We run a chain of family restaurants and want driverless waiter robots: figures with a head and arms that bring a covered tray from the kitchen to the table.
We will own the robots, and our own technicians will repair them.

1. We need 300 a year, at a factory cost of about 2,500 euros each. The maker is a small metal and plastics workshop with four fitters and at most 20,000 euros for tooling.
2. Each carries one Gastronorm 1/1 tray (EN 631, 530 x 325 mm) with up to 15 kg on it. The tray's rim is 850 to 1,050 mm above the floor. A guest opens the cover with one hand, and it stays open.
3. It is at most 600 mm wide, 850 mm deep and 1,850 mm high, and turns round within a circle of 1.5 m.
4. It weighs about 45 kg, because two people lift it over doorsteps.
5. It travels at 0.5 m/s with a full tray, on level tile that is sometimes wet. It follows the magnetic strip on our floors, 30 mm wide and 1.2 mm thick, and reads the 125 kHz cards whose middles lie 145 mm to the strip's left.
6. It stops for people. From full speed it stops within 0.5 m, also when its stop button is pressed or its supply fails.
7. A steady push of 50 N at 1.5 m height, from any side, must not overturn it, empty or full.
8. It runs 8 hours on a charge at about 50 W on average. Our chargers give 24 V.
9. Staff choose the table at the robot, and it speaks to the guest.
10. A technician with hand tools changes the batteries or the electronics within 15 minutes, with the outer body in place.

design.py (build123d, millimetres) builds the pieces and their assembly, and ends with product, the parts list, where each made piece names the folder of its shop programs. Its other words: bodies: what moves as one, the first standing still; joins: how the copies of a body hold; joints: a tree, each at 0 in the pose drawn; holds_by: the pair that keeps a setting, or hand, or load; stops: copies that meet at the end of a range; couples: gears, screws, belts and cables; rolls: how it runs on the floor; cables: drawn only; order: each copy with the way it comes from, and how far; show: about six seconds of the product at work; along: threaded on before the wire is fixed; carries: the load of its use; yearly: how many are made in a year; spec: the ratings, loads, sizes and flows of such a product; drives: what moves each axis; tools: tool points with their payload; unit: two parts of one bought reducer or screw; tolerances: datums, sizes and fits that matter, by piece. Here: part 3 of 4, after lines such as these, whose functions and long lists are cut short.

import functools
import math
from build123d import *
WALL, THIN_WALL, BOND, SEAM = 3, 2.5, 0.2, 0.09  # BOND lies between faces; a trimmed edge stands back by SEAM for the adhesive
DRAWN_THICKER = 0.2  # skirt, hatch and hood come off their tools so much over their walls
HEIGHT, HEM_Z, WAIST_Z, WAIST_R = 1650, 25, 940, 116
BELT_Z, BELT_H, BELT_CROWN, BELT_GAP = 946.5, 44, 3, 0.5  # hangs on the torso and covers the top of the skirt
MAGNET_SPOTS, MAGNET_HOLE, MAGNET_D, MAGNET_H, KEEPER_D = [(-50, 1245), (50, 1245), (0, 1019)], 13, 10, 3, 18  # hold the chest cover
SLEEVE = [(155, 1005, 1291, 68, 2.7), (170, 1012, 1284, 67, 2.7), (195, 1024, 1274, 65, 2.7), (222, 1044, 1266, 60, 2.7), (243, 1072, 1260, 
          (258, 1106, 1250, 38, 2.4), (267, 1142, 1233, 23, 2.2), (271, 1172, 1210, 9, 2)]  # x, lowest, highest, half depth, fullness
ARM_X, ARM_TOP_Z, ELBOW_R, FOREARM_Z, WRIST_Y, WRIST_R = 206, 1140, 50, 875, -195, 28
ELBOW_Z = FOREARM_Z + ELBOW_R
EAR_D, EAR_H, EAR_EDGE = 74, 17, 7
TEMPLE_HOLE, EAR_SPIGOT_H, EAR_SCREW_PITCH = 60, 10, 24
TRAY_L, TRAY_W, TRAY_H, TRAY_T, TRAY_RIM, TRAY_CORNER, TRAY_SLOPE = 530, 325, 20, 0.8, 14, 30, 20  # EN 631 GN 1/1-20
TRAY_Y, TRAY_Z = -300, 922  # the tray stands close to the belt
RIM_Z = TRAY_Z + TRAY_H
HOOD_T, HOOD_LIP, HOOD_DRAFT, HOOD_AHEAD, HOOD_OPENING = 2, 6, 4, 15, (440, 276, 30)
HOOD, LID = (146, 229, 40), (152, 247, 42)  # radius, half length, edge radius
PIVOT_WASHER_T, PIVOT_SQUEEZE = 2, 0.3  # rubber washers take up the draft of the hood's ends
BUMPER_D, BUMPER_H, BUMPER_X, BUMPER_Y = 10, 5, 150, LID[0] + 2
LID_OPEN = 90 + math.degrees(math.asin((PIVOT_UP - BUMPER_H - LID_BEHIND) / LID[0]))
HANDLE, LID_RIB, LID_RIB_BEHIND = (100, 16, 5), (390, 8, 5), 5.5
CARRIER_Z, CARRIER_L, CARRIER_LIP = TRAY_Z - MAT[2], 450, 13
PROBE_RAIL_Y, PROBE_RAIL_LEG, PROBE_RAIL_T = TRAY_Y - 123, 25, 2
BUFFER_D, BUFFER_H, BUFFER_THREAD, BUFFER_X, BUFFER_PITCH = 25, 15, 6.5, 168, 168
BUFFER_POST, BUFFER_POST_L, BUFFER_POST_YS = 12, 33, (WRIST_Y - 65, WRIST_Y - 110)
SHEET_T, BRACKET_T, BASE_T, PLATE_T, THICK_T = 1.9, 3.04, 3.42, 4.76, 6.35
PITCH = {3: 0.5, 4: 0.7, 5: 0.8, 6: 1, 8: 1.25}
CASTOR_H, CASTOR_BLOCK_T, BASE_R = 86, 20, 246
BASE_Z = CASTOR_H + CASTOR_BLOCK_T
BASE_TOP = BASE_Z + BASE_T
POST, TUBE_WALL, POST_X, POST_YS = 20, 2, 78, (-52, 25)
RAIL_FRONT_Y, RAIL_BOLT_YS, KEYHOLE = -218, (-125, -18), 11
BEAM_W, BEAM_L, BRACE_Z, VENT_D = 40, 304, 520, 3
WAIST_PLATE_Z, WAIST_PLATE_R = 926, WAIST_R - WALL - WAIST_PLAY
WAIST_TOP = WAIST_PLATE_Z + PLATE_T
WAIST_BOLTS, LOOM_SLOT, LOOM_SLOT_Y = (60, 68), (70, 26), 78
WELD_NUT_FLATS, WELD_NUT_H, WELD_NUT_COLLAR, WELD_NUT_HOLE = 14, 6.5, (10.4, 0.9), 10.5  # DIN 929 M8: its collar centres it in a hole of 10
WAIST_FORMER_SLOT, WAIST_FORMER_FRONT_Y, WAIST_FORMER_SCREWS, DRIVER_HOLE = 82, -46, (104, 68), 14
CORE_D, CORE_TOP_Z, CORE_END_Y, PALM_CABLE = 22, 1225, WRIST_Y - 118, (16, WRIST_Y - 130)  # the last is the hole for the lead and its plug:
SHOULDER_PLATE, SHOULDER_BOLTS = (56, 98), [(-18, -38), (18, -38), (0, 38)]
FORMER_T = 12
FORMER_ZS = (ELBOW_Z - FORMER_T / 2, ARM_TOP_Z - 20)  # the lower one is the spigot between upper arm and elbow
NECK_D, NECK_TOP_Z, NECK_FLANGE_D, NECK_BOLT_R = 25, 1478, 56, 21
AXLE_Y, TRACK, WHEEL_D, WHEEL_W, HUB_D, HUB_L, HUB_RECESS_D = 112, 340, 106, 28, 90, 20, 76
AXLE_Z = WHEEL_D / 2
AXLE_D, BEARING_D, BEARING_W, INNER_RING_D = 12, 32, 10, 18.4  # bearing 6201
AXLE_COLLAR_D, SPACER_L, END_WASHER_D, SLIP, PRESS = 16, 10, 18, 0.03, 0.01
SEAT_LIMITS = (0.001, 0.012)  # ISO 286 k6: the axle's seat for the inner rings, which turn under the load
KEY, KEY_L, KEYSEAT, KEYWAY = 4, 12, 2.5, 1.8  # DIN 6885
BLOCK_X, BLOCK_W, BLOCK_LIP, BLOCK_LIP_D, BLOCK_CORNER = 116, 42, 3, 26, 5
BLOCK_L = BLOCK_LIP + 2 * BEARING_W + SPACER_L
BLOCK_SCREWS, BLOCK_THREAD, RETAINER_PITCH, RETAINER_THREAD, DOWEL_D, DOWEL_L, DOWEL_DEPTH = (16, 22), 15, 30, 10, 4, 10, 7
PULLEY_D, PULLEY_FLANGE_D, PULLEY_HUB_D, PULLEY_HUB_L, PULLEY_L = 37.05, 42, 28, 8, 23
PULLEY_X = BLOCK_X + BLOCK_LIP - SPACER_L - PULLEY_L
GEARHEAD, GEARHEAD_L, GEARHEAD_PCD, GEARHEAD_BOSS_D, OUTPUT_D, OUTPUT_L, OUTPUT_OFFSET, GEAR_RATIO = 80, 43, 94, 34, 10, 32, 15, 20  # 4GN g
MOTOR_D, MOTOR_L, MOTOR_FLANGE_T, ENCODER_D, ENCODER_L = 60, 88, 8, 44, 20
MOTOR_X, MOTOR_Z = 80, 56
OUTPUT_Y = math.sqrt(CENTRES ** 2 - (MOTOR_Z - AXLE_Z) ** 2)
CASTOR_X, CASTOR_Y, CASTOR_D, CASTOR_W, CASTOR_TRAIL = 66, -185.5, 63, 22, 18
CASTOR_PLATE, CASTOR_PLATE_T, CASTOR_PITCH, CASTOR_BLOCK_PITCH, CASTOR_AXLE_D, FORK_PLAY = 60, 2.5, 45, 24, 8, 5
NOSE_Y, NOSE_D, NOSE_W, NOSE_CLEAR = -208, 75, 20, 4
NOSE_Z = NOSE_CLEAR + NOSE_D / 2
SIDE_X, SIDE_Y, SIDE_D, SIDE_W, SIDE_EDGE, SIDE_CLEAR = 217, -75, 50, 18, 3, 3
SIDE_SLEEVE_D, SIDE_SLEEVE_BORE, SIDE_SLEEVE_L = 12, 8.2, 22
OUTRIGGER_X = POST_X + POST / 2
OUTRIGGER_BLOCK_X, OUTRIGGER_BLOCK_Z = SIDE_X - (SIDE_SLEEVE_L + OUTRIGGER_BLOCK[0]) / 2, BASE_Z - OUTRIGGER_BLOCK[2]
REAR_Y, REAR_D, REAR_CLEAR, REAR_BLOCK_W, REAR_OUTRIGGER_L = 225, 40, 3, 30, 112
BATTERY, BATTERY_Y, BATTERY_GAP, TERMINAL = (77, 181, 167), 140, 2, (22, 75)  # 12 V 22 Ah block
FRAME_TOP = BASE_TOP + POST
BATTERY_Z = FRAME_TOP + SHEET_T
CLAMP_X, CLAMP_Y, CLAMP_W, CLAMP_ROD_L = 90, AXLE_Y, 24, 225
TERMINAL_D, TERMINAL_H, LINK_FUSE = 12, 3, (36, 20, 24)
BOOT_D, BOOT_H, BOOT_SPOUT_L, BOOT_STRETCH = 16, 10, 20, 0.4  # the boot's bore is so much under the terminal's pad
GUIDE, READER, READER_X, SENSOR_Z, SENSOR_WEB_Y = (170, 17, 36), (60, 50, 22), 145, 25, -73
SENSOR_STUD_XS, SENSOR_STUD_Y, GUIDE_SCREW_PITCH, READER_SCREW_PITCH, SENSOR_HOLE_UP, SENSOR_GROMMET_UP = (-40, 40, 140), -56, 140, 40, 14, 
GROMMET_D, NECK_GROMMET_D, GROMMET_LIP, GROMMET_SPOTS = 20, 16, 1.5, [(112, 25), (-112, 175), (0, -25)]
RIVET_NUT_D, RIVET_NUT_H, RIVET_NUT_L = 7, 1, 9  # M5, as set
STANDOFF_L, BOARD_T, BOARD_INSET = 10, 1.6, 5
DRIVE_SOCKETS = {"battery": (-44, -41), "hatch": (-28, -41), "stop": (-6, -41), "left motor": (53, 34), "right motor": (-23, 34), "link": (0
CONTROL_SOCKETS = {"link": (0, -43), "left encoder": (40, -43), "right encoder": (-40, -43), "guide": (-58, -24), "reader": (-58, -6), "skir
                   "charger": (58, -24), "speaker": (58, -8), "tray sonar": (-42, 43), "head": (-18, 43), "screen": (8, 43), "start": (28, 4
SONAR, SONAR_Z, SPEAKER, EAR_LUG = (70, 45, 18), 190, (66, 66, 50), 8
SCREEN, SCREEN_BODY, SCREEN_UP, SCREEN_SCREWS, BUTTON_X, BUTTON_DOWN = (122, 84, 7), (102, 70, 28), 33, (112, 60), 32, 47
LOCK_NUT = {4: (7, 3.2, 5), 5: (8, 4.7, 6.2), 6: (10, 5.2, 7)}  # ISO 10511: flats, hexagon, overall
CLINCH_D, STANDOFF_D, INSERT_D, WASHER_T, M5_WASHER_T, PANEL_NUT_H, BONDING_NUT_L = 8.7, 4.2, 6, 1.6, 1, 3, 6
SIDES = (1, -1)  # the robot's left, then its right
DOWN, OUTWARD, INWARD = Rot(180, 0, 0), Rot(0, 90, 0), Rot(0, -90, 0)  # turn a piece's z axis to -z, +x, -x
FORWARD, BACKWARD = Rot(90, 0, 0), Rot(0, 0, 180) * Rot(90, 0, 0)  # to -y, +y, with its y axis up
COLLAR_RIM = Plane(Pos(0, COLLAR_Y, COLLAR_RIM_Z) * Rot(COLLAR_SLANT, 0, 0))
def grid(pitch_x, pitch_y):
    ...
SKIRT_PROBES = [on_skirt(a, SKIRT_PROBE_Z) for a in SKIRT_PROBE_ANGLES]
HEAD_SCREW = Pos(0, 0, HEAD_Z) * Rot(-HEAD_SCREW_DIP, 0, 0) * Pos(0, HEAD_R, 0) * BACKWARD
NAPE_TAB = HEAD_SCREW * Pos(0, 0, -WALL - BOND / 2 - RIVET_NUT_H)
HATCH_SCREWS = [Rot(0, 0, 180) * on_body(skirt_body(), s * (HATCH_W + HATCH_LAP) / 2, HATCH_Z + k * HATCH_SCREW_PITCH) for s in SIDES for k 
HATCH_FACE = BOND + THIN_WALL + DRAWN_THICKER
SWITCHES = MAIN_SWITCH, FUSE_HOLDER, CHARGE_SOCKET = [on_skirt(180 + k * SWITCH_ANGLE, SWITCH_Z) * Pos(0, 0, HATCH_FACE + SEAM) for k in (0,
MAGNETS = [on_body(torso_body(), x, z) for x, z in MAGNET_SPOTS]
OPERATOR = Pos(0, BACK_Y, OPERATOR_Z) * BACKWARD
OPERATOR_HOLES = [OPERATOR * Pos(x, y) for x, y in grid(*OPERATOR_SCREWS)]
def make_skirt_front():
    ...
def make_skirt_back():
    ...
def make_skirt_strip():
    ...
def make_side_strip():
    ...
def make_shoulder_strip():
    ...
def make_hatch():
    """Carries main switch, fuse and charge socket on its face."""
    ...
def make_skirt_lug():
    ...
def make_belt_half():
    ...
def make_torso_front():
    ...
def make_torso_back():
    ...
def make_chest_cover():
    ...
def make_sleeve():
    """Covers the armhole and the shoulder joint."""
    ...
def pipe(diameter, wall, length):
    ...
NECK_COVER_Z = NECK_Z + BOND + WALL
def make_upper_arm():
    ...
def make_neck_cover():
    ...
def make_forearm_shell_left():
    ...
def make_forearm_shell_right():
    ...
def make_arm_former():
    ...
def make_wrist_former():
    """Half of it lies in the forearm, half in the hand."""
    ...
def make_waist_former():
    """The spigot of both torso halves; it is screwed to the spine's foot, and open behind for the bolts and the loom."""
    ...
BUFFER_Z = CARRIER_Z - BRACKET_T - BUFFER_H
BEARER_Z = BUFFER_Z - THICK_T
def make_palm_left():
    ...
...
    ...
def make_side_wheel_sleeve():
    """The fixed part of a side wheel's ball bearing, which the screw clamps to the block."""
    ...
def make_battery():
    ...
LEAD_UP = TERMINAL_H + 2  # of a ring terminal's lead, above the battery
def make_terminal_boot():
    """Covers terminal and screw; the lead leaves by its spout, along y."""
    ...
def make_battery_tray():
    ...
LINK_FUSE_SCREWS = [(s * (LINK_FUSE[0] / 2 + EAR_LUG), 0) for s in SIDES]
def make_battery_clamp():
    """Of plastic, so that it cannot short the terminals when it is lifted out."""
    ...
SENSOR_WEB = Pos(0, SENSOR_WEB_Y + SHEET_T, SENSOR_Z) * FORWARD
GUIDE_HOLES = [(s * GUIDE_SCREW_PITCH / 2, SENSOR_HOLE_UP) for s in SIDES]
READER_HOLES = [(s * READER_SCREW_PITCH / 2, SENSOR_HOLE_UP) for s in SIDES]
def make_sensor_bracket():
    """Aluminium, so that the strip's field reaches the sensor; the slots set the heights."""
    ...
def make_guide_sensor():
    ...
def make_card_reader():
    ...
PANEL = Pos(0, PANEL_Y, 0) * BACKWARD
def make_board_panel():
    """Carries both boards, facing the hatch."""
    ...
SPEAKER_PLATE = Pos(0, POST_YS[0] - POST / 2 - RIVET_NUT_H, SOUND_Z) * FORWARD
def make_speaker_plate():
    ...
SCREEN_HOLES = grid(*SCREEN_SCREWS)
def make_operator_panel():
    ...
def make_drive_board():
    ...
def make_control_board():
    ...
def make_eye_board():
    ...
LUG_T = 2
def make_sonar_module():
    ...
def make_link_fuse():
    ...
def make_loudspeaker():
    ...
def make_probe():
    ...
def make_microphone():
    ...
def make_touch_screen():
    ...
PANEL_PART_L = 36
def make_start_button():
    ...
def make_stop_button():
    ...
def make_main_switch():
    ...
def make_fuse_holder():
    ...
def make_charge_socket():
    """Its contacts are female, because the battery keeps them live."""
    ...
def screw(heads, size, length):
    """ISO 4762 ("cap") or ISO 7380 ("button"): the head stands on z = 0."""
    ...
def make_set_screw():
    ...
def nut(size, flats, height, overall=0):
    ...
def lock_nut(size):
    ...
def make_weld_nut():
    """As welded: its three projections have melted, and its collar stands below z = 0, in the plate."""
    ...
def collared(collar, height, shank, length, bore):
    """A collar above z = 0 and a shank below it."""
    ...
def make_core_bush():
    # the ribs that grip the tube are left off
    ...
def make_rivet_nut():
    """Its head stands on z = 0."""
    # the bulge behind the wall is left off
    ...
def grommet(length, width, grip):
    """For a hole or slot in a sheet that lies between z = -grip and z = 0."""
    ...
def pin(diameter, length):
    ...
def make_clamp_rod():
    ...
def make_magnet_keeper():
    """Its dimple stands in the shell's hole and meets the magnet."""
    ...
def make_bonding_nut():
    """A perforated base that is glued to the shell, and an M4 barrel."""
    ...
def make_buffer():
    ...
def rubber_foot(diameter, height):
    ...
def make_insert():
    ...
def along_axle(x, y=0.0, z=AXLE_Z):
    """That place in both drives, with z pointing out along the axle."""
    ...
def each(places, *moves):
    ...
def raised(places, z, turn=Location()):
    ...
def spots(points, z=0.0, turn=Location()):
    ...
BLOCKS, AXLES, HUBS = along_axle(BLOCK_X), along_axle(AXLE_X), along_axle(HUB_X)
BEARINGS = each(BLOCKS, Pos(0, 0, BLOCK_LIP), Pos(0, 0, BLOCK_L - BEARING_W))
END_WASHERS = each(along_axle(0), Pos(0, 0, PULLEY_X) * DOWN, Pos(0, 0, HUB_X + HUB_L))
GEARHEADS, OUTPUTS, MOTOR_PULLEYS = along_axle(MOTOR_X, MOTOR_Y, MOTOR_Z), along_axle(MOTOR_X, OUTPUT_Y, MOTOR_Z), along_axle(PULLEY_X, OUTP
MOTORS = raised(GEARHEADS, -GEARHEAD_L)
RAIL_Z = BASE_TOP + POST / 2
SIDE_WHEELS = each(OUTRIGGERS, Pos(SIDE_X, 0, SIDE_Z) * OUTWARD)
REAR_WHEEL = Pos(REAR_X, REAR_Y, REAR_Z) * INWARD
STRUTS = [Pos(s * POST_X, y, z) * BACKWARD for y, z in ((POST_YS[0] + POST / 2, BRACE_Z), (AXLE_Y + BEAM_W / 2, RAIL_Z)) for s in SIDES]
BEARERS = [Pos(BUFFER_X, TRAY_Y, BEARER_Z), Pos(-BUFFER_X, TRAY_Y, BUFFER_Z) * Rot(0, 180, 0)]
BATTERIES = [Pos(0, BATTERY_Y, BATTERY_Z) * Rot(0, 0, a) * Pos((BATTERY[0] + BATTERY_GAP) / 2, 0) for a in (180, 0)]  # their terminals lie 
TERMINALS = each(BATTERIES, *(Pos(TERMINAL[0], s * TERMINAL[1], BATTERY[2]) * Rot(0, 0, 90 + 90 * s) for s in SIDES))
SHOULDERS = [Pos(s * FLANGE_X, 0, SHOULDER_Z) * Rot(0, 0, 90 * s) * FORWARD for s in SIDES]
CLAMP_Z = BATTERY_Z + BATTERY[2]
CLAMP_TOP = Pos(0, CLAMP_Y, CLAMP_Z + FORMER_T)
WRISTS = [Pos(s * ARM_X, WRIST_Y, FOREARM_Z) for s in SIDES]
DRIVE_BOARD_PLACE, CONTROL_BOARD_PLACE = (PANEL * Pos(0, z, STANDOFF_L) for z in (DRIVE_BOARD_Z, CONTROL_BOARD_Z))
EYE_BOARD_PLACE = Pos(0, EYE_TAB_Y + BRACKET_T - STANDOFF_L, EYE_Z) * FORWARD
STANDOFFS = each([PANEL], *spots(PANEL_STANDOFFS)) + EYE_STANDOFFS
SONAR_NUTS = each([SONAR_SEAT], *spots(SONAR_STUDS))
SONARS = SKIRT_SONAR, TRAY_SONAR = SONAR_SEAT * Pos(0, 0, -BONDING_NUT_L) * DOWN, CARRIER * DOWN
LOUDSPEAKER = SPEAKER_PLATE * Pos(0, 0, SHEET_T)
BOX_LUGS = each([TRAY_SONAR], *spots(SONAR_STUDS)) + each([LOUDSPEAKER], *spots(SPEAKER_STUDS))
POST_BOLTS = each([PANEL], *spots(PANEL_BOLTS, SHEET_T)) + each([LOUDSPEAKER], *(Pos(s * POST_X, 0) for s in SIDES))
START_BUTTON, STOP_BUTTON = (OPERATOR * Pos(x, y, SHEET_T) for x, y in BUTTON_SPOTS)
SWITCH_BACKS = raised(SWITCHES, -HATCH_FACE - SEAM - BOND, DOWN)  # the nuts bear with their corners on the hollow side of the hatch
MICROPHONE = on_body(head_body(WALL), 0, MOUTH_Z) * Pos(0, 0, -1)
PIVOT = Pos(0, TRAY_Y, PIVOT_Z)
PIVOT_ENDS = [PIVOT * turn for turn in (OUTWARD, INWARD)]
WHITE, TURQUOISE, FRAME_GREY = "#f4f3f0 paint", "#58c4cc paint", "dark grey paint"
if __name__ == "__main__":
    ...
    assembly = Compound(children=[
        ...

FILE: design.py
        *[p * pin(DOWEL_D, DOWEL_L) for p in raised(DOWEL_SPOTS, BASE_Z - DOWEL_DEPTH)],  # Block dowel
        *[p * screw("cap", 6, 16) for p in raised(BLOCK_SCREW_SPOTS, BASE_TOP + TUBE_WALL)],  # Block screw
        *[p * make_outer_ring() for p in BEARINGS],  # Bearing outer ring
        *[p * make_inner_ring() for p in BEARINGS],  # Bearing inner ring
        *[p * make_axle_spacer() for p in raised(BEARINGS, -SPACER_L)],  # Axle spacer
        *[p * make_ring_spacer() for p in raised(BLOCKS, BLOCK_LIP + BEARING_W)],  # Ring spacer
        *[p * make_bearing_retainer() for p in raised(BLOCKS, BLOCK_L)],  # Bearing retainer
        *[p * screw("button", 4, 10) for p in each(BLOCKS, *spots(RETAINER_HOLES, BLOCK_L + SHEET_T))],  # Retainer screw
        *[p * make_axle() for p in AXLES],  # Axle
        *[p * make_key() for p in each(AXLES, *(Pos(0, AXLE_D / 2 - KEYSEAT, z) * BACKWARD for z in KEY_ZS))],  # Key
        *[p * make_axle_pulley() for p in along_axle(PULLEY_X)],  # Axle pulley
        *[p * make_wheel_hub() for p in HUBS],  # Wheel hub
        *[p * make_tyre() for p in HUBS],  # Tyre
        *[p * make_end_washer() for p in END_WASHERS],  # End washer

        *[p * screw("cap", 4, 10) for p in raised(END_WASHERS, BRACKET_T)],  # Axle screw
        *[p * make_motor_bracket() for p in GEARHEADS],  # Motor bracket
        *[p * collared(11, 4, CLINCH_D, 0.9, 6) for p in raised(MOTOR_SCREW_SPOTS, BASE_Z - BRACKET_T, DOWN)],  # Clinch nut
        *[p * pipe(12, 2.8, WASHER_T) for p in raised(MOTOR_SCREW_SPOTS, BASE_TOP)],  # Slot washer
        *[p * screw("cap", 6, 14) for p in raised(MOTOR_SCREW_SPOTS, BASE_TOP + WASHER_T)],  # Tension screw
        *[p * make_gearhead() for p in GEARHEADS],  # Gearhead
        *[p * make_gearhead_output() for p in OUTPUTS],  # Gearhead output
        *[p * make_motor() for p in MOTORS],  # Motor
        *[p * make_motor_rotor() for p in MOTORS],  # Motor rotor
        *[p * make_encoder() for p in raised(MOTORS, -MOTOR_L)],  # Encoder
        *[p * screw("cap", 5, 65) for p in each(GEARHEADS, *spots(GEARHEAD_HOLES, BRACKET_T))],  # Gearhead screw
        *[p * lock_nut(5) for p in each(MOTORS, *spots(GEARHEAD_HOLES, -MOTOR_FLANGE_T, DOWN))],  # Gearhead nut
        *[p * make_motor_pulley() for p in MOTOR_PULLEYS],  # Motor pulley
        *[p * make_set_screw() for p in each(MOTOR_PULLEYS, Pos(0, 1 - OUTPUT_D / 2 - 8, PULLEY_HUB_L / 2) * FORWARD)],  # Set screw
        *[p * Rot(0, 0, math.degrees(math.atan2(MOTOR_Z - AXLE_Z, OUTPUT_Y))) * make_toothed_belt() for p in along_axle(PULLEY_X + BELT_MIDDLE)],  # Toothed belt
        *[p * make_castor_block() for p in raised(CASTOR_BLOCKS, CASTOR_H)],  # Castor block
        *[p * screw("cap", 6, 16) for p in raised(CASTOR_BLOCK_SPOTS, BASE_TOP + TUBE_WALL)],  # Castor block screw
        *[p * make_castor_plate() for p in raised(CASTORS, CASTOR_H)],  # Castor plate
        *[p * make_castor_fork() for p in raised(CASTORS, CASTOR_H)],  # Castor fork
        *[p * make_castor_wheel() for p in each(CASTORS, Pos(0, CASTOR_TRAIL, CASTOR_D / 2) * OUTWARD)],  # Castor wheel
        *[p * screw("button", 6, 16) for p in raised(CASTOR_SCREW_SPOTS, CASTOR_H - CASTOR_PLATE_T, DOWN)],  # Castor screw
        NOSE * Pos(0, 0, BASE_Z) * make_nose_fork(),  # Nose fork-1
        NOSE * Pos(0, 0, NOSE_Z) * OUTWARD * make_nose_wheel(),  # Nose wheel-1
        *[p * screw("button", 6, 16) for p in raised(NOSE_SCREW_SPOTS, BASE_Z - CASTOR_PLATE_T, DOWN)],  # Nose screw
        *[p * lock_nut(6) for p in raised(NOSE_SCREW_SPOTS, BASE_TOP)],  # Nose nut
        *[p * make_outrigger_block() for p in each(OUTRIGGERS, Pos(OUTRIGGER_BLOCK_X, 0, OUTRIGGER_BLOCK_Z))],  # Outrigger block
        *[p * pin(DOWEL_D, DOWEL_L) for p in raised(OUTRIGGER_DOWEL_SPOTS, BASE_Z - DOWEL_DEPTH)],  # Outrigger dowel
        *[p * screw("cap", 6, 16) for p in raised(OUTRIGGER_SCREW_SPOTS + REAR_SCREW_SPOTS, BASE_TOP + TUBE_WALL)],  # Outrigger screw
        *[p * make_side_wheel() for p in SIDE_WHEELS],  # Side wheel
        *[p * make_side_wheel_sleeve() for p in raised(SIDE_WHEELS, -SIDE_SLEEVE_L / 2)],  # Side wheel sleeve
        *[p * screw("button", 8, 35) for p in raised(SIDE_WHEELS + [REAR_WHEEL], SIDE_SLEEVE_L / 2)],  # Side wheel screw
        Pos(0, REAR_Y, OUTRIGGER_BLOCK_Z) * make_rear_outrigger_block(),  # Rear outrigger block-1
        REAR_WHEEL * make_rear_wheel(),  # Rear wheel-1
        REAR_WHEEL * Pos(0, 0, -SIDE_SLEEVE_L / 2) * make_side_wheel_sleeve(),  # Rear wheel sleeve-1
        SENSOR_WEB * make_sensor_bracket(),  # Sensor bracket-1
        *[p * pin(5, 12) for p in raised(SENSOR_STUD_SPOTS, BASE_TOP, DOWN)],  # Bracket stud
        *[p * lock_nut(5) for p in raised(SENSOR_STUD_SPOTS, BASE_Z - SHEET_T, DOWN)],  # Bracket nut
        SENSOR_WEB * Pos(0, 0, SHEET_T) * make_guide_sensor(),  # Guide sensor-1
        SENSOR_WEB * Pos(READER_X, 0) * Rot(0, 180, 0) * make_card_reader(),  # Card reader-1
        *[p * screw("button", 4, 8) for p in each([SENSOR_WEB], *spots(GUIDE_HOLES, 0, DOWN), *each([Pos(READER_X, 0)], *spots(READER_HOLES, SHEET_T)))],  # Sensor screw
        *[p * grommet(GROMMET_D, GROMMET_D, BASE_T) for p in spots(GROMMET_SPOTS, BASE_TOP)],  # Base grommet
        SENSOR_WEB * Pos(0, SENSOR_GROMMET_UP, SHEET_T) * grommet(GROMMET_D, GROMMET_D, SHEET_T),  # Sheet grommet-1
        Pos(0, 0, WAIST_TOP) * grommet(GROMMET_D, GROMMET_D, PLATE_T),  # Waist grommet-1
        Pos(0, LOOM_SLOT_Y, WAIST_TOP) * grommet(*LOOM_SLOT, PLATE_T),  # Loom grommet-1
        Pos(0, 0, NECK_TOP_Z + BRACKET_T) * grommet(NECK_GROMMET_D, NECK_GROMMET_D, BRACKET_T),  # Neck grommet-1
        *[Pos(s * POST_X, RAIL_FRONT_Y, RAIL_Z) * BACKWARD * make_rail() for s in SIDES],  # Rail
        Pos(-BEAM_L / 2, AXLE_Y, RAIL_Z) * AXIAL * make_axle_beam(),  # Axle beam-1
        *[p * make_strut() for p in STRUTS],  # Strut
        *[Pos(-TIE_L / 2, y, z) * AXIAL * make_post_tie() for y, z in ((POST_YS[0], BRACE_Z), (SIDE_Y, RAIL_Z))],  # Post tie
        *[p * make_outrigger() for p in each(OUTRIGGERS, Pos(OUTRIGGER_X, 0, RAIL_Z) * AXIAL)],  # Outrigger
        Pos(0, AXLE_Y + BEAM_W / 2, RAIL_Z) * BACKWARD * make_rear_outrigger(),  # Rear outrigger-1
        *[p * screw("cap", 6, 14) for p in raised(RAIL_BOLT_SPOTS, BASE_TOP + TUBE_WALL)],  # Rail bolt
        *[p * lock_nut(6) for p in raised(RAIL_BOLT_SPOTS, BASE_Z, DOWN)],  # Rail nut
        *[Pos(s * POST_X, POST_YS[0], FRAME_TOP) * make_front_post() for s in SIDES],  # Front post
        *[Pos(s * POST_X, POST_YS[1], FRAME_TOP) * make_rear_post() for s in SIDES],  # Rear post
        Pos(0, 0, WAIST_PLATE_Z) * make_waist_plate(),  # Waist plate-1
        *[p * make_weld_nut() for p in spots(grid(*WAIST_BOLTS), WAIST_PLATE_Z, DOWN)],  # Weld nut
        Pos(0, BATTERY_Y, FRAME_TOP) * make_battery_tray(),  # Battery tray-1
        *[p * make_battery() for p in BATTERIES],  # Battery
        *[p * screw("button", 5, 6) for p in raised(TERMINALS, TERMINAL_H)],  # Terminal screw
        *[p * make_terminal_boot() for p in TERMINALS],  # Terminal boot
        Pos(0, CLAMP_Y, CLAMP_Z) * make_battery_clamp(),  # Battery clamp-1
        CLAMP_TOP * make_link_fuse(),  # Link fuse-1
        *[p * screw("button", 4, 12) for p in each([CLAMP_TOP], *spots(LINK_FUSE_SCREWS, LUG_T))],  # Fuse screw
        *[p * make_clamp_rod() for p in raised(CLAMP_SPOTS, BASE_Z - LOCK_NUT[6][2] - 2 + CLAMP_ROD_L)],  # Clamp rod
        *[p * nut(6, 10, 5.2) for p in raised(CLAMP_SPOTS, BATTERY_Z)],  # Rod nut
        *[p * pipe(12, 2.8, WASHER_T) for p in raised(CLAMP_SPOTS, CLAMP_Z + FORMER_T)],  # Clamp washer
        *[p * lock_nut(6) for p in raised(CLAMP_SPOTS, BASE_Z, DOWN) + raised(CLAMP_SPOTS, CLAMP_Z + FORMER_T + WASHER_T)],  # Clamp nut
        PANEL * make_board_panel(),  # Board panel-1
        *[p * screw("cap", 5, 12) for p in POST_BOLTS],  # Post bolt
        *[p * make_rivet_nut() for p in [*raised(POST_BOLTS, -SHEET_T - RIVET_NUT_H), NAPE_TAB]],  # Rivet nut
        *[p * pipe(STANDOFF_D, 0.6, STANDOFF_L) for p in STANDOFFS],  # Standoff
        *[p * screw("button", 3, 6) for p in raised(STANDOFFS, STANDOFF_L + BOARD_T)],  # Board screw
        DRIVE_BOARD_PLACE * make_drive_board(),  # Drive board-1
        CONTROL_BOARD_PLACE * make_control_board(),  # Control board-1
        MAIN_SWITCH * make_main_switch(),  # Main switch-1
        FUSE_HOLDER * make_fuse_holder(),  # Fuse holder-1
        CHARGE_SOCKET * make_charge_socket(),  # Charge socket-1
        *[p * nut(16, 19, PANEL_NUT_H) for p in SWITCH_BACKS[1:]],  # Socket nut
        *[p * nut(22, 25, PANEL_NUT_H) for p in SWITCH_BACKS[:1] + raised([START_BUTTON, STOP_BUTTON], -SHEET_T, DOWN)],  # Switch nut
        *[p * make_sonar_module() for p in SONARS],  # Sonar module
        *[p * screw("button", 4, 6) for p in each([SKIRT_SONAR], *spots(SONAR_STUDS, LUG_T))],  # Sonar screw
        SPEAKER_PLATE * make_speaker_plate(),  # Speaker plate-1
        LOUDSPEAKER * make_loudspeaker(),  # Loudspeaker-1
        *[p * Pos(0, 0, -t) * pin(4, 12) for p, t in zip(BOX_LUGS, (BRACKET_T, BRACKET_T, SHEET_T, SHEET_T))],  # Box stud
        *[p * lock_nut(4) for p in raised(BOX_LUGS, LUG_T)],  # Box nut
        Location() * make_skirt_front(),  # Skirt front-1
        Location() * make_skirt_back(),  # Skirt back-1
        *[Rot(0, 0, a) * make_skirt_strip() for a in (0, 180)],  # Skirt strip
        *[p * make_skirt_lug() for p in raised(LUG_SPOTS, BASE_TOP)],  # Skirt lug
        *[p * make_insert() for p in raised(LUG_SPOTS, BASE_TOP, DOWN)],  # Lug insert
        *[p * screw("button", 5, 12) for p in raised(LUG_SPOTS, BASE_Z, DOWN)],  # Lug screw
        *[p * make_probe() for p in raised(SKIRT_PROBES, DRAWN_THICKER) + TRAY_PROBES],  # Ultrasonic probe
        Location() * make_hatch(),  # Hatch-1
        *[p * make_bonding_nut() for p in raised(HATCH_SCREWS, -WALL - 1.5 * BOND) + raised(OPERATOR_HOLES, -WALL) + SONAR_NUTS],  # Bonding nut
        *[p * screw("button", 4, 12) for p in raised(HATCH_SCREWS, HATCH_FACE) + raised(OPERATOR_HOLES, SHEET_T)],  # Cover screw
        *[Pos(0, 0, BELT_Z) * Rot(0, 0, a) * make_belt_half() for a in (0, 180)],  # Belt half
        Pos(0, 0, WAIST_TOP) * make_spine_foot(),  # Spine foot-1
        *[p * screw("cap", 8, 25) for p in spots(grid(*WAIST_BOLTS), SPINE_Z)],  # Spine bolt
        Pos(0, 0, SPINE_Z) * make_spine(),  # Spine-1
        Pos(0, 0, SPINE_Z) * make_waist_former(),  # Waist former-1
        *[p * pipe(10, 2.35, M5_WASHER_T) for p in spots(grid(*WAIST_FORMER_SCREWS), SPINE_Z + FORMER_T)],  # Former washer
        *[p * screw("cap", 5, 20) for p in spots(grid(*WAIST_FORMER_SCREWS), SPINE_Z + FORMER_T + M5_WASHER_T)],  # Former screw
        *[p * make_shoulder_bar() for p in raised(SHOULDERS, -PLATE_T - BAR_L)],  # Shoulder bar
        *[p * make_shoulder_plate() for p in raised(SHOULDERS, -PLATE_T)],  # Shoulder plate
        Pos(0, 0, SPINE_TOP) * make_neck_tube(),  # Neck tube-1
        Pos(0, 0, SPINE_TOP) * make_collar_plate(),  # Collar plate-1
        Pos(0, 0, NECK_TOP_Z - THICK_T) * make_neck_flange(),  # Neck flange-1
        *[p * make_arm_flange() for p in SHOULDERS],  # Arm flange
        *[p * screw("cap", 6, 12) for p in each(SHOULDERS, *spots(SHOULDER_BOLTS, -PLATE_T, DOWN))],  # Shoulder bolt
        *[Pos(s * ARM_X, 0, 0) * make_arm_core() for s in SIDES],  # Arm core
        *[p * make_core_bush() for p in (Pos(ARM_X, 0, CORE_TOP_Z), Pos(ARM_X, CORE_END_Y, FOREARM_Z) * FORWARD)],  # Core bush
        *[Pos(s * ARM_X, 0, z) * make_arm_former() for s in SIDES for z in FORMER_ZS],  # Arm former
        *[Pos(s * ARM_X, 0, ELBOW_Z) * make_upper_arm() for s in SIDES],  # Upper arm
        *[Pos(s * ARM_X, 0, 0) * make_forearm_shell_left() for s in SIDES],  # Forearm shell left
        *[Pos(s * ARM_X, 0, 0) * make_forearm_shell_right() for s in SIDES],  # Forearm shell right
        *[p * Pos(0, -FORMER_T / 2) * BACKWARD * make_wrist_former() for p in WRISTS],  # Wrist former
        WRISTS[0] * make_palm_left(),  # Palm left-1
        WRISTS[0] * make_hand_back_left(),  # Hand back left-1
        WRISTS[1] * make_palm_right(),  # Palm right-1
        WRISTS[1] * make_hand_back_right(),  # Hand back right-1
        *[p * make_buffer_post() for p in spots(BUFFER_POST_SPOTS, BEARER_Z - BUFFER_POST_L)],  # Buffer post
        *[p * make_tray_bearer() for p in BEARERS],  # Tray bearer
        *[p * screw("button", 6, 50) for p in spots(BUFFER_POST_SPOTS, BEARER_Z - BUFFER_POST_L, DOWN)],  # Bearer screw
        *[p * lock_nut(6) for p in spots(BUFFER_POST_SPOTS, BUFFER_Z)],  # Bearer nut
        Location() * make_torso_front(),  # Torso front-1
        Location() * make_torso_back(),  # Torso back-1
        *[Rot(0, 0, a) * make_side_strip() for a in (0, 180)],  # Side strip
        *[Rot(0, 0, a) * make_shoulder_strip() for a in (0, 180)],  # Shoulder strip
        Location() * make_chest_cover(),  # Chest cover-1
        *[p * pin(MAGNET_D, MAGNET_H) for p in raised(MAGNETS, -MAGNET_H)],  # Cover magnet
        *[p * make_magnet_keeper() for p in raised(MAGNETS, -WALL - 1.5 * BOND)],  # Magnet keeper
        *[Rot(0, 0, a) * make_sleeve() for a in (0, 180)],  # Sleeve
        OPERATOR * make_operator_panel(),  # Operator panel-1
        OPERATOR * Pos(0, SCREEN_UP, SHEET_T) * make_touch_screen(),  # Touch screen-1
        *[p * screw("button", 3, 6) for p in each([OPERATOR * Pos(0, SCREEN_UP)], *spots(SCREEN_HOLES, 0, DOWN))],  # Screen screw
        START_BUTTON * make_start_button(),  # Start button-1
        STOP_BUTTON * make_stop_button(),  # Stop button-1
        COLLAR_RIM.location * make_collar(),  # Collar-1
        COLLAR_RIM.location * Pos(0, 0, 2 * SEAM) * make_collar_lip(),  # Collar lip-1
        *[p * screw("button", 4, 8) for p in spots(COLLAR_SCREWS, NECK_COVER_Z)],  # Collar screw
        Pos(0, 0, NECK_COVER_Z) * make_neck_cover(),  # Neck cover-1
        Pos(0, 0, NECK_TOP_Z) * make_head_bracket(),  # Head bracket-1
        *[p * screw("button", 5, 10) for p in spots(NECK_BOLTS, NECK_TOP_Z + BRACKET_T)],  # Neck screw
        EYE_BOARD_PLACE * make_eye_board(),  # Eye board-1
        *[p * make_ear_cap() for p in EARS],  # Ear cap
        *[p * make_ear_grille() for p in raised(EARS, EAR_H)],  # Ear grille
        *[p * screw("button", 4, 12) for p in each(EARS, *spots(EAR_SCREWS, -EAR_SPIGOT_H - BRACKET_T, DOWN))],  # Ear screw
        Location() * make_head_front(),  # Head front-1
        Location() * make_head_back(),  # Head back-1
        HEAD_SCREW * Pos(0, 0, BOND / 2) * screw("button", 5, 12),  # Head screw-1
        Location() * make_visor(),  # Visor-1
        MICROPHONE * make_microphone(),  # Microphone-1
        Location() * make_scarf(),  # Scarf-1
        CARRIER * make_tray_carrier(),  # Tray carrier-1
        PROBE_RAIL * make_probe_rail(),  # Probe rail-1
        *[p * pin(4, 12) for p in spots(PROBE_RAIL_STUDS, CARRIER_Z, DOWN)],  # Probe rail stud
        *[p * lock_nut(4) for p in spots(PROBE_RAIL_STUDS, CARRIER_Z - BRACKET_T - PROBE_RAIL_T, DOWN)],  # Probe rail nut
        *[p * pin(6, 8) for p in spots(BUFFER_SPOTS, CARRIER_Z, DOWN)],  # Buffer stud
        *[p * make_buffer() for p in spots(BUFFER_SPOTS, BUFFER_Z)],  # Tray buffer
        *[p * screw("button", 6, 12) for p in spots(BUFFER_SPOTS, BEARER_Z, DOWN)],  # Buffer screw
        Pos(0, TRAY_Y, CARRIER_Z) * make_tray_mat(),  # Tray mat-1
        Pos(0, TRAY_Y, RIM_Z) * make_tray(),  # Tray-1
        Pos(0, TRAY_Y, RIM_Z) * make_hood_frame(),  # Hood frame-1
        *[p * rubber_foot(BUMPER_D, BUMPER_H) for p in each([Pos(0, TRAY_Y, RIM_Z + HOOD_T)], *spots(grid(2 * BUMPER_X, 2 * BUMPER_Y), 0, DOWN))],  # Lid bumper
        PIVOT * make_hood(),  # Hood-1
        PIVOT * make_lid(),  # Lid-1
        PIVOT * Rot(-HOOD_DRAFT, 0, 0) * Pos(0, -LID[0] - SEAM, -16) * make_lid_handle(),  # Lid handle-1
        PIVOT * Rot(-math.degrees(math.asin(LID_RIB_BEHIND / LID[0])), 0, 0) * Pos(0, LID_RIB[2] / 2, LID[0] + SEAM) * FORWARD * make_lid_rib(),  # Lid rib-1
        *[p * make_pivot_knob() for p in raised(PIVOT_ENDS, KNOB_X)],  # Pivot knob
        *[p * pipe(10, 3, PIVOT_WASHER_T) for p in raised(PIVOT_ENDS, PIVOT_SCREW_X) + raised(PIVOT_ENDS, KNOB_X - PIVOT_WASHER_T)],  # Pivot washer
        *[p * screw("button", 4, 16) for p in raised(PIVOT_ENDS, PIVOT_SCREW_X, DOWN)],  # Pivot screw
    ])


# ================================================================ the product
def made(name, material, finish, **more):
    return {name: {"folder": name.lower().replace(" ", "_"), "material": material, "finish": finish, **more}}


def bought(name, sold_as, finish=None, material=None, grams=None, **more):
    return {name: {key: value for key, value in {"bought": sold_as, "finish": finish, "material": material, "grams": grams, **more}.items() if value}}


def thread(size, start, end, male=False, pitch=None):
    return {"male": male, "d": size, "pitch": pitch or PITCH[size], "from": list(start), "to": list(end)}


def barrel(size):
    return [thread(size, (0, 0, 0), (0, 0, -14), True, 1)]


def copies(name, *numbers):
    return [f"{name}-{n}" for n in numbers]


def span(name, last, first=1):
    return copies(name, *range(first, last + 1))


def share(name, count, k):
    """The k-th run of count copies."""
    return span(name, count * k, count * (k - 1) + 1)


def put(names, way=None, travel=40, **more):
    return {"put": [names] if isinstance(names, str) else names, **({"from": list(way), "travel": travel} if way else {}), **more}

def put_square(name, places, first=1, way=1, travel=25):
    """One step for each copy, which comes along its place's z axis."""
    return [put(f"{name}-{k}", place.z_axis.direction * way, travel) for k, place in enumerate(places, first)]


def group(name, way, travel, *steps):
    return [{"group": name, "steps": list(steps)}, put("@" + name, way, travel)]


def lead(diameter, finish, *corners):
    """A cable along straight runs; each corner is turned on 3.5 diameters, or on the radius given after its x, y, z."""
    points = [Vector(*tuple(c)[:3]) for c in corners]
    ways = [(b - a).normalized() for a, b in zip(points, points[1:])]
    through = [(points[0], ways[0])]
    for corner, point, before, after in zip(corners[1:], points[1:], ways, ways[1:]):
        run = (*corner, 3.5 * diameter)[3] * math.tan(math.radians(before.get_angle(after)) / 2)
        through += [(point - before * run, before), (point + after * run, after)]
    return {"d": diameter, "finish": finish, "through": [["chassis", list(p), list(w)] for p, w in through + [(points[-1], ways[-1])]]}


def plug(board, spot, out=24, shift=0):
    """The last two points of a cable that ends in a board's socket."""
    return [(board * Pos(spot[0] + shift, spot[1], BOARD_T + z)).position for z in (out, 1)]


def tail(place, x=0, y=0, length=PANEL_PART_L, out=24):
    """The first two points of a cable that leaves a panel part from behind."""
    return [(place * Pos(x, y, -z)).position for z in (length, length + out)]


def pole(k):
    """The first two points of a lead that leaves a battery terminal through its boot."""
    return [(TERMINALS[k] * Pos(0, y, LEAD_UP)).position for y in (4, BOOT_SPOUT_L + 8)]


def sonar_plug(side, up):
    """The last two points of a lead that ends in a side of the skirt's sonar module."""
    return [(SKIRT_SONAR * Pos(up, side * (SONAR[1] / 2 + out), SONAR[2] / 2)).position for out in (20, 0)]


def hatch_loop(shift):
    """The slack that lets the hatch be set down before its plug is drawn."""
    x = -DRIVE_SOCKETS["hatch"][0] - shift
    return [(x, 165, 400), (x, 165, 500), (x, 125, 500), *drive_plug("hatch", out=77, shift=shift)]


drive_plug = lambda name, **more: plug(DRIVE_BOARD_PLACE, DRIVE_SOCKETS[name], **more)
control_plug = lambda name, **more: plug(CONTROL_BOARD_PLACE, CONTROL_SOCKETS[name], **more)
UP, UNDER, AHEAD, BEHIND, LEFT, RIGHT = (0, 0, 1), (0, 0, -1), (0, -1, 0), (0, 1, 0), (1, 0, 0), (-1, 0, 0)
DRIVE_SIDES = [(1, "left", LEFT, RIGHT), (2, "right", RIGHT, LEFT)]  # copy number, name, outward, inward
STEEL, STRONG_STEEL, ALLOY, SHEET_ALLOY = "mild steel S235", "structural steel S355", "aluminium 6061-T6", "aluminium 5052-H32"
GEARMOTOR = "DC motor 24 V 25 W 3000 rpm with 20:1 spur gearbox, 80 mm flange, and two-channel Hall encoder"
CASTOR = "swivel castor 63 x 22, 86 high, plate 60 x 60, 50 kg, ball races"
FIXED_CASTOR = "fixed castor 75 x 20, 102 high, plate 60 x 60, 70 kg"
SIDE_WHEEL = "polyurethane castor wheel 50 x 18 with ball bearing, bore 8, hub 22 long, 75 kg"
SMALL_WHEEL = "polyurethane castor wheel 40 x 18 with ball bearing, bore 8, hub 22 long, 60 kg"
RED, BLACK, GREY = "red plastic", "black rubber", "grey plastic"
LINK_Z, PALM_Y = CLAMP_Z + FORMER_T + 14, PALM_CABLE[1]
TRAY_SONAR_Y, TRAY_SONAR_Z = TRAY_Y - SONAR[1] / 2, CARRIER_Z - BRACKET_T - SONAR[2] / 2

product = {
    "name": "Restaurant waiter robot",
    "yearly": 300,
    "pieces": {name: piece for entry in [
        *(made(n, "ABS", WHITE) for n in ("Skirt front", "Skirt back", "Hatch", "Torso front", "Torso back", "Collar", "Neck cover", "Head front", "Head back",
                                          "Ear cap", "Upper arm", "Forearm shell left", "Forearm shell right", "Palm left", "Palm right", "Hand back left", "Hand back right")),
        *(made(n, "ABS", TURQUOISE) for n in ("Chest cover", "Sleeve", "Belt half", "Collar lip")),
        *(made(n, "ABS", "white plastic") for n in ("Skirt lug", "Skirt strip", "Side strip", "Shoulder strip", "Waist former", "Arm former", "Wrist former", "Battery clamp")),
        *(made(n, "acrylic", "clear") for n in ("Hood frame", "Hood", "Lid", "Lid handle", "Lid rib", "Pivot knob")),
        made("Visor", "acrylic", "#141418 plastic"),
        *(made(n, STEEL, FRAME_GREY) for n in ("Rail", "Axle beam", "Outrigger", "Rear outrigger", "Strut", "Post tie", "Front post", "Rear post", "Waist plate", "Spine foot", "Shoulder plate",
                                               "Neck tube", "Collar plate", "Neck flange", "Arm flange", "Buffer post", "Battery tray")),
        *(made(n, STRONG_STEEL, FRAME_GREY) for n in ("Base plate", "Spine", "Shoulder bar", "Arm core")),
        *(made(n, STEEL, "zinc steel") for n in ("Motor bracket", "Bearing retainer", "End washer")),
        made("Axle", "steel C45", "blackened steel"),
        made("Axle spacer", "free-cutting steel 11SMnPb30", "blackened steel"),
        *(made(n, ALLOY, "aluminium") for n in ("Bearing block", "Ring spacer", "Wheel hub", "Castor block", "Outrigger block", "Rear outrigger block", "Tray bearer")),
        *(made(n, SHEET_ALLOY, "aluminium") for n in ("Sensor bracket", "Board panel", "Speaker plate", "Head bracket", "Ear grille")),
        *(made(n, SHEET_ALLOY, WHITE) for n in ("Tray carrier", "Operator panel")),
        made("Probe rail", "aluminium 6063-T6", WHITE),
        made("Tyre", "rubber NBR", BLACK),
        made("Tray mat", "rubber NBR", BLACK),
        *(made(n, "FR4", "green plastic") for n in ("Drive board", "Control board", "Eye board")),
        bought("Gearhead", GEARMOTOR, "aluminium", "aluminium A380", 620),
        bought("Gearhead output", GEARMOTOR, "steel", "steel C45", 90),
        bought("Motor", GEARMOTOR, "black paint", STEEL, 850),
        bought("Motor rotor", GEARMOTOR, "copper", STEEL, 420),
        bought("Encoder", GEARMOTOR, "black plastic", "ABS", 35),
        bought("Axle pulley", "timing pulley HTD 24-5M-09, bore 12 with keyway", "aluminium", ALLOY, 52),
        bought("Motor pulley", "timing pulley HTD 24-5M-09, bore 10", "aluminium", ALLOY, 55,
               threads=[thread(4, (0, -PULLEY_HUB_D / 2, PULLEY_HUB_L / 2), (0, -OUTPUT_D / 2, PULLEY_HUB_L / 2))]),
        bought("Toothed belt", "timing belt HTD 275-5M-09", BLACK, "rubber CR", 10),
        bought("Key", "parallel key DIN 6885 A 4x4x12", "steel", "steel C45", 1.4),
        *(bought(n, "BEARING 6201") for n in ("Bearing outer ring", "Bearing inner ring")),
        bought("Castor plate", CASTOR, "zinc steel", STEEL, 100),
        bought("Castor fork", CASTOR, "zinc steel", STEEL, 100),
        bought("Castor wheel", CASTOR, "grey rubber", "PP", 55),
        bought("Nose fork", FIXED_CASTOR, "zinc steel", STEEL, 165),
        bought("Nose wheel", FIXED_CASTOR, "grey rubber", "PP", 70),
        bought("Side wheel", SIDE_WHEEL, "grey rubber", "PA6", 40),
        bought("Side wheel sleeve", SIDE_WHEEL, "zinc steel", STEEL, 10),
        bought("Rear wheel", SMALL_WHEEL, "grey rubber", "PA6", 26),
        bought("Rear wheel sleeve", SMALL_WHEEL, "zinc steel", STEEL, 10),
        bought("Battery", "sealed lead-acid battery 12 V 22 Ah, M5 terminals", "black plastic", "ABS", 6200,
               threads=[thread(5, (TERMINAL[0], s * TERMINAL[1], BATTERY[2] + TERMINAL_H), (TERMINAL[0], s * TERMINAL[1], BATTERY[2] - 8)) for s in SIDES]),
        bought("Terminal boot", "insulating boot for an M5 ring terminal", BLACK, "rubber EPDM", 2),
        bought("Link fuse", "covered fuse holder with blade fuse 32 V 20 A", "black plastic", "PA6", 20),
        bought("Guide sensor", "magnetic guide sensor, 16 points at 10 mm, 12 V 0.6 W, RS-485", "black plastic", "ABS", 160,
               threads=[thread(4, (x, y, 0), (x, y, 8)) for x, y in GUIDE_HOLES]),
        bought("Card reader", "RFID card reader 125 kHz, 12 V 1 W, RS-485", GREY, "ABS", 80, threads=[thread(4, (x, y, 0), (x, y, 8)) for x, y in READER_HOLES]),
        bought("Sonar module", "four-channel ultrasonic ranging module 12 V 0.5 W, RS-485", "black plastic", "ABS", 55),
        bought("Ultrasonic probe", "closed-face ultrasonic sensor 40 kHz, 22 mm", "#26262a plastic", "ABS", 12),
        bought("Loudspeaker", "boxed loudspeaker 8 ohm 3 W", "black plastic", "ABS", 130),
        bought("Microphone", "electret microphone in a housing, 5 V", "#4a3038 plastic", "ABS", 3),
        bought("Touch screen", "touch screen 4.3 inch, 12 V 2 W, RS-485", "#15181f plastic", "ABS", 190, threads=[thread(3, (x, y, 0), (x, y, 5)) for x, y in SCREEN_HOLES]),
        bought("Start button", "lit push button switch 22 mm, 12 V", "#2a5bd7 plastic", "PC", 25, threads=barrel(22)),
        bought("Stop button", "latching emergency stop button switch 22 mm, two normally closed contacts with direct opening, 24 V 10 A", "#c0281e plastic", "PA6", 45, threads=barrel(22)),
        bought("Main switch", "rotary main switch 22 mm, 24 V 20 A", "black plastic", "PA6", 40, threads=barrel(22)),
        bought("Fuse holder", "panel fuse holder with fuse 6.3 x 32, 10 A", "black plastic", "bakelite", 15, threads=barrel(16)),
        bought("Charge socket", "charging socket GX16, 3 female contacts, 24 V 5 A", "chrome", "zinc", 14, threads=barrel(16)),
        *(bought(n, f"panel nut M{size}x1", "chrome", "brass C360", 3, threads=[thread(size, (0, 0, 0), (0, 0, PANEL_NUT_H), pitch=1)])
          for n, size in (("Switch nut", 22), ("Socket nut", 16))),
        bought("Tray", "Gastronorm tray GN 1/1-20", "stainless steel", "stainless steel 304", 1150),
        bought("Scarf", "satin neck scarf 500 x 500", "#b0308e fabric", "fabric", 25),
        bought("Tray buffer", "rubber buffer 25 x 15, M6 female both ends", BLACK, "rubber NR", 20,
               threads=[thread(6, (0, 0, 0), (0, 0, BUFFER_THREAD)), thread(6, (0, 0, BUFFER_H), (0, 0, BUFFER_H - BUFFER_THREAD))]),
        bought("Rivet nut", "blind rivet nut M5, flat head", "zinc steel", STEEL, 2, threads=[thread(5, (0, 0, -3), (0, 0, -RIVET_NUT_L))]),
        bought("Pivot washer", "silicone washer 4 x 10 x 2", "clear", "silicone", 0.2),
        bought("Bonding nut", "bonding fastener M4 on a 20 mm perforated base", "zinc steel", STEEL, 4, threads=[thread(4, (0, 0, 0), (0, 0, -6))]),
        bought("Weld nut", "hexagon weld nut DIN 929 M8", "steel", STEEL, 6, threads=[thread(8, (0, 0, -WELD_NUT_COLLAR[1]), (0, 0, WELD_NUT_H - WELD_NUT_COLLAR[1]))]),
        bought("Magnet keeper", "steel keeper disc 18 x 1.5", "zinc steel", STEEL, 3),
        bought("Core bush", "ribbed cable bush for a 22 x 2 tube", "black plastic", "PA6", 1),
        *(bought(f"{n} grommet", f"rubber grommet for a hole of {size} mm in {grip} mm sheet", BLACK, "rubber EPDM", grams) for n, size, grip, grams in (
            ("Base", 20, 3.5, 1), ("Sheet", 20, 2, 1), ("Waist", 20, 5, 1), ("Loom", "70 x 26", 5, 3), ("Neck", 16, 3, 1))),
        bought("Pivot screw", "ISO7380 M4x16", "stainless steel", "stainless steel 304"),
        *(bought(n, size) for size, names in {
            "ISO2338 4x10": ["Block dowel", "Outrigger dowel"], "ISO4026 M4x8": ["Set screw"], "ISO7089 M5": ["Former washer"],
            "ISO7089 M6": ["Slot washer", "Clamp washer"], "MAGNET 10x3": ["Cover magnet"], "FOOT 10x5": ["Lid bumper"],
            "CLINCH M6": ["Clinch nut"], "STANDOFF M3x10": ["Standoff"], "STUD M4x12": ["Box stud", "Probe rail stud"], "STUD M5x12": ["Bracket stud"],
            "STUD M6x8": ["Buffer stud"], "INSERT M5x8": ["Lug insert"], "ROD M6x225": ["Clamp rod"], "ISO4032 M6": ["Rod nut"],
            "ISO10511 M4": ["Box nut", "Probe rail nut"], "ISO7040 M5": ["Bracket nut", "Gearhead nut"], "ISO7040 M6": ["Rail nut", "Clamp nut", "Nose nut", "Bearer nut"],
            "ISO4762 M4x10": ["Axle screw"], "ISO4762 M5x12": ["Post bolt"], "ISO4762 M5x20": ["Former screw"], "ISO4762 M5x65": ["Gearhead screw"],
            "ISO4762 M6x12": ["Shoulder bolt"], "ISO4762 M6x14": ["Tension screw", "Rail bolt"], "ISO4762 M6x16": ["Block screw", "Castor block screw", "Outrigger screw"],
            "ISO4762 M8x25": ["Spine bolt"], "ISO7380 M3x6": ["Board screw", "Screen screw"], "ISO7380 M4x6": ["Sonar screw"], "ISO7380 M4x8": ["Sensor screw", "Collar screw"],
            "ISO7380 M4x10": ["Retainer screw"], "ISO7380 M4x12": ["Cover screw", "Ear screw", "Fuse screw"], "ISO7380 M5x6": ["Terminal screw"],
            "ISO7380 M5x10": ["Neck screw"], "ISO7380 M5x12": ["Lug screw", "Head screw"], "ISO7380 M6x12": ["Buffer screw"],
            "ISO7380 M6x16": ["Castor screw", "Nose screw"], "ISO7380 M6x50": ["Bearer screw"], "ISO7380 M8x35": ["Side wheel screw"]}.items() for n in names),
    ] for name, piece in entry.items()},
    "bodies": {"chassis": ["Base plate-1"], "lid": ["Lid-1", "Lid handle-1", "Lid rib-1"], "nose wheel": ["Nose wheel-1"], "rear wheel": ["Rear wheel-1"],
               **{f"{side} {body}": members for k, side, _, _ in DRIVE_SIDES for body, members in {
        "wheel": [f"{n}-{k}" for n in ("Axle", "Axle pulley", "Wheel hub", "Tyre")]
                 + [c for n in ("Bearing inner ring", "Axle spacer", "Key", "End washer", "Axle screw") for c in share(n, 2, k)],
        "output": [f"{n}-{k}" for n in ("Gearhead output", "Motor pulley", "Set screw")],
        "rotor": [f"Motor rotor-{k}"], "castor fork": [f"Castor fork-{k}"], "castor wheel": [f"Castor wheel-{k}"], "side wheel": [f"Side wheel-{k}"]}.items()}},
    "joins": [
        # Screws in tapped holes are set with medium-strength threadlocker, those in plastics and on the battery dry
        # MIG fillet welds: the lower frame, the spine and the arm cores; the seams of the axle beam are ground flush above and below, those of the outriggers and their tie below, and the nuts are projection-welded
        *([n, "Axle beam-1", "weld"] for n in span("Rail", 2) + span("Strut", 4, 3) + ["Rear outrigger-1"]),
        *([n, f"Rail-{k}", "weld"] for k in (1, 2) for n in ("Post tie-2", f"Outrigger-{k}")),
        *([a, b, "weld"] for k in (1, 2) for a, b in ((f"Strut-{k}", f"Front post-{k}"), (f"Strut-{k}", f"Rear post-{k}"), ("Post tie-1", f"Front post-{k}"))),
        *([f"{post}-{k}", other, "weld"] for k in (1, 2) for post in ("Front post", "Rear post") for other in (f"Rail-{k}", "Waist plate-1")),
        *([n, "Waist plate-1", "weld"] for n in span("Weld nut", 4)),
        *([f"Shoulder bar-{k}", n, "weld"] for k in (1, 2) for n in ("Spine-1", f"Shoulder plate-{k}")),
        ["Spine-1", "Spine foot-1", "weld"], ["Spine-1", "Collar plate-1", "weld"], ["Collar plate-1", "Neck tube-1", "weld"], ["Neck flange-1", "Neck tube-1", "weld"],
        *([f"Arm core-{k}", n, "weld"] for k in (1, 2) for n in [f"Arm flange-{k}", *share("Buffer post", 2, k)]),
        *([f"Rivet nut-{k}", seat, "crimp"] for k, seat in enumerate([*copies("Rear post", 2, 2, 1, 1), *span("Front post", 2), "Head bracket-1"], 1)),
        *([c, f"{seat}-{k}", "press"] for k in (1, 2) for n, seat in (("Bearing inner ring", "Axle"), ("Block dowel", "Bearing block"), ("Clinch nut", "Motor bracket"),
                                                                     ("Outrigger dowel", "Outrigger block"))
          for c in share(n, 2, k)),
        *([f"Tyre-{k}", f"Wheel hub-{k}", "overmould"] for k in (1, 2)),
        *([c, seat, "press"] for seat, names in {
            "Base plate-1": span("Bracket stud", 3), "Board panel-1": span("Standoff", 8), "Head bracket-1": span("Standoff", 12, 9), "Arm core-1": span("Core bush", 2),
            "Speaker plate-1": span("Box stud", 4, 3), "Tray carrier-1": span("Box stud", 2) + span("Buffer stud", 4) + span("Probe rail stud", 3),
            "Battery-1": span("Terminal boot", 2), "Battery-2": span("Terminal boot", 4, 3)}.items() for c in names),
        *([f"Lug insert-{k}", f"Skirt lug-{k}", "press"] for k in range(1, 7)),  # they are knurled and melted in with a hot tip
        # methacrylate adhesive on the shells, solvent cement on the hood, silicone round the probes
        # The halves are primed loose, their bond faces masked; skirt and upper body are filled and top-coated on the bench once they are bonded
        *([c, seat, "glue"] for seat, names in {
            "Skirt front-1": ["Skirt back-1", *span("Skirt strip", 2), *span("Skirt lug", 5, 2), *span("Ultrasonic probe", 3), *span("Bonding nut", 12, 11)],
            "Skirt back-1": span("Skirt strip", 2) + copies("Skirt lug", 1, 6) + span("Bonding nut", 6),
            "Torso front-1": ["Torso back-1", "Belt half-1", *span("Magnet keeper", 3)], "Torso back-1": ["Belt half-2", *span("Bonding nut", 10, 7)],
            "Belt half-1": ["Belt half-2"], "Chest cover-1": span("Cover magnet", 3), "Collar-1": ["Neck cover-1", "Collar lip-1"],
            "Head front-1": ["Visor-1", "Microphone-1", *span("Ear cap", 2)], "Ear cap-1": ["Ear grille-1"], "Ear cap-2": ["Ear grille-2"],
            "Tray carrier-1": ["Tray mat-1"], "Probe rail-1": span("Ultrasonic probe", 7, 4),
            "Hood frame-1": ["Hood-1", *span("Lid bumper", 4)], "Lid-1": ["Lid handle-1", "Lid rib-1"]}.items() for c in names),
        *([c, f"Torso {half}-1", "glue"] for half in ("front", "back")
          for c in ["Waist former-1", "Collar-1", *span("Side strip", 2), *span("Shoulder strip", 2), *span("Sleeve", 2)]),
        *([c, f"{seat}-{k}", "glue"] for k in (1, 2) for seat in ("Arm core", "Upper arm") for c in share("Arm former", 2, k)),
        *([a, b, "glue"] for k, side, _, _ in DRIVE_SIDES for a, b in [
            (f"Forearm shell left-{k}", f"Forearm shell right-{k}"), (f"Palm {side}-1", f"Hand back {side}-1"), (f"Wrist former-{k}", f"Arm core-{k}"),
            *((f"Forearm shell {half}-{k}", f"{other}-{k}") for half in ("left", "right") for other in ("Upper arm", "Wrist former")),
            *((f"{shell} {side}-1", f"Wrist former-{k}") for shell in ("Palm", "Hand back")),
            *((f"{shell} {side}-1", f"Forearm shell {half}-{k}") for shell in ("Palm", "Hand back") for half in ("left", "right"))]),
        *([f"Cover magnet-{k}", f"Magnet keeper-{k}", "magnet"] for k in (1, 2, 3)),
        ["Scarf-1", "Neck cover-1", "tie"], ["Tray-1", "Tray mat-1", "rests"], ["Hood frame-1", "Tray-1", "rests"]],
    "joints": [
        *({"name": f"{side} {name}", "type": "hinge", "on": on, "moves": f"{side} {body}", "at": list(at.position), "axis": list(axis)}
          for k, side, _, _ in DRIVE_SIDES for name, on, body, at, axis in (
              ("wheel", "chassis", "wheel", HUBS[k - 1], LEFT), ("output", "chassis", "output", OUTPUTS[k - 1], LEFT), ("rotor", "chassis", "rotor", MOTORS[k - 1], LEFT),
              ("castor swivel", "chassis", "castor fork", CASTORS[k - 1] * Pos(0, 0, CASTOR_H - 10), UP),
              ("castor wheel", f"{side} castor fork", "castor wheel", CASTORS[k - 1] * Pos(0, CASTOR_TRAIL, CASTOR_D / 2), LEFT),
              ("side wheel", "chassis", "side wheel", SIDE_WHEELS[k - 1], LEFT))),
        {"name": "nose wheel", "type": "hinge", "on": "chassis", "moves": "nose wheel", "at": [0, NOSE_Y, NOSE_Z], "axis": list(LEFT)},
        {"name": "rear wheel", "type": "hinge", "on": "chassis", "moves": "rear wheel", "at": list(REAR_WHEEL.position), "axis": list(LEFT)},
        {"name": "lid", "type": "hinge", "on": "chassis", "moves": "lid", "at": list(PIVOT.position), "axis": list(RIGHT), "range": [0, round(LID_OPEN, 1)], "holds_by": "hand"}],
    "stops": [{"joint": "lid", "at": 0, "between": ["Lid-1", "Lid bumper-2"]}, {"joint": "lid", "at": round(LID_OPEN, 1), "between": ["Lid-1", "Lid bumper-1"]}],
    "couples": [couple for k, side, _, _ in DRIVE_SIDES for couple in (
        {"follows": f"{side} output", "drive": f"{side} wheel", "between": [f"Motor pulley-{k}", f"Axle pulley-{k}"], "belt": f"Toothed belt-{k}"},
        {"follows": f"{side} rotor", "drive": f"{side} output", "ratio": GEAR_RATIO, "between": [f"Motor rotor-{k}", f"Gearhead output-{k}"], "unit": True})],
    # 25 W at 3000 rpm is 0.08 N m; through 20:1 and the belt at 92% it gives 1.47 N m at 150 rpm, and 3.2 N m at the driver's limit of 3.5 A
    # The controller keeps to 0.6 m/s and ramps its starts; the robot is for level floors, so it brakes by its motors and has no holding brake
    "drives": [{"joint": f"{side} wheel", "by": [f"Motor-{k}", f"Motor rotor-{k}"], "rated": 1.47, "peak": 3.2, "speed": 900} for k, side, _, _ in DRIVE_SIDES],
    "rolls": {"along": list(AHEAD), "wheels": [wheel for k, side, _, _ in DRIVE_SIDES for wheel in ([f"{side} wheel", f"Tyre-{k}"], [f"{side} castor wheel", f"Castor wheel-{k}"])]},
    "tools": [{"on": "Tray-1", "at": [0, TRAY_Y, TRAY_Z + TRAY_T], "payload_kg": 15}],
    "carries": [{"on": ["Tray-1"], "newtons": 150}],
    "tolerances": {"Axle": {"datums": [ON_AXLE_COLLAR, ON_AXLE_SEAT], "features": [{"at": ON_AXLE_SEAT, "size": [round(limit - PRESS, 3) for limit in SEAT_LIMITS]}]}},
    "spec": {"size": [2 * SLEEVE[-1][0], None, HEIGHT], "grams": 45000, "volts": 24, "watts": 50, "run_hours": 8},
    # Supply rails
    #   24 V: two 12 V 22 Ah blocks, with a 20 A fuse in their link > drive board J1 > J6 > 10 A fuse and main switch on the hatch > J6; the charge socket feeds in behind the 10 A fuse
    #   24 V motor rail, 7 A peak: J2 > first contact of the stop button > J2 > relay K1, which closes once R8 has charged the rail through 100 ohm
    #   24 V stop loop, 0.5 A fuse F1: second contact of the stop button (J2) > coils of K1, K2 and K3, 50 mA > transistor Q3 on the control board; it also wakes both bridges and is read by the controller
    #     At rest, the break contacts of K2 and K3 short each motor, so the button, a fuse, a plug, the main switch and a reset of the controller all brake the robot
    #   12 V 2 A: converter U3 on the drive board > link cable (J5) > control board J1, where U3 gives 5 V 1 A, and U4 3.3 V 0.1 A for the radio
    # Loads and inputs, each on its own cable
    #   left and right motor, 1.6 A rated, 3.5 A peak: 6 A H-bridges U1 and U2 > 10 A relays K2 and K3 > drive board J3 and J4; shorted at 0.6 m/s, a motor gives 2.2 A
    #   left and right encoder, 5 V: control board J2 and J3, on JST PH plugs that cannot be swapped with the XH plugs of the 12 V leads
    #   guide sensor, card reader, skirt sonar, tray sonar, touch screen, 12 V and RS-485: control board J4, J5, J6, J9, J11; the seven probes plug into the sonar modules
    #   charger interlock: J7; loudspeaker: sound module A2, J8; eye board, 12 V 60 mA, with the microphone and its amplifier: J10; start button and its lamp: J12
    # The controller stops work at 21 V. Each cable carries all the cores of its plug; ring terminals, plugs and the ties to the posts are left off
    "cables": [
        # batteries and their fused link
        *(lead(3, RED, *pole(k), (s * 60, 100, LINK_Z), (s * 40, CLAMP_Y, LINK_Z), (s * LINK_FUSE[0] / 2, CLAMP_Y, LINK_Z)) for k, s in ((0, -1), (3, 1))),
        lead(3, RED, *pole(1), (-50, 150, LINK_Z + 22), (38, 104, LINK_Z + 30), *drive_plug("battery", out=34, shift=2)),
        lead(3, BLACK, *pole(2), (52, 130, LINK_Z + 32), *drive_plug("battery", out=40, shift=-2)),
        # fuse, main switch and charge socket on the hatch
        lead(3, RED, *tail(FUSE_HOLDER, 0, -3, out=46), (34, 152, 362), *hatch_loop(-4)),
        lead(3, RED, *tail(FUSE_HOLDER, -3, 3), *tail(MAIN_SWITCH, 4, 3)[::-1]),
        lead(3, RED, *tail(MAIN_SWITCH, -4, 3), *hatch_loop(4)),
        lead(2, RED, *tail(CHARGE_SOCKET, 0, -4, out=34), (0, 176, 335), *tail(FUSE_HOLDER, 4, 1, out=34)[::-1]),
        lead(2, BLACK, *tail(CHARGE_SOCKET, 3, 3), *hatch_loop(0)),
        lead(2, GREY, *tail(CHARGE_SOCKET, -3, 3), (42, 172, 400), (42, 172, 530), (0, 150, 530), (-30, 130, 440), *control_plug("charger", out=44)),
        # link, motors and encoders
        lead(5, GREY, *drive_plug("link")[::-1], *control_plug("link")),
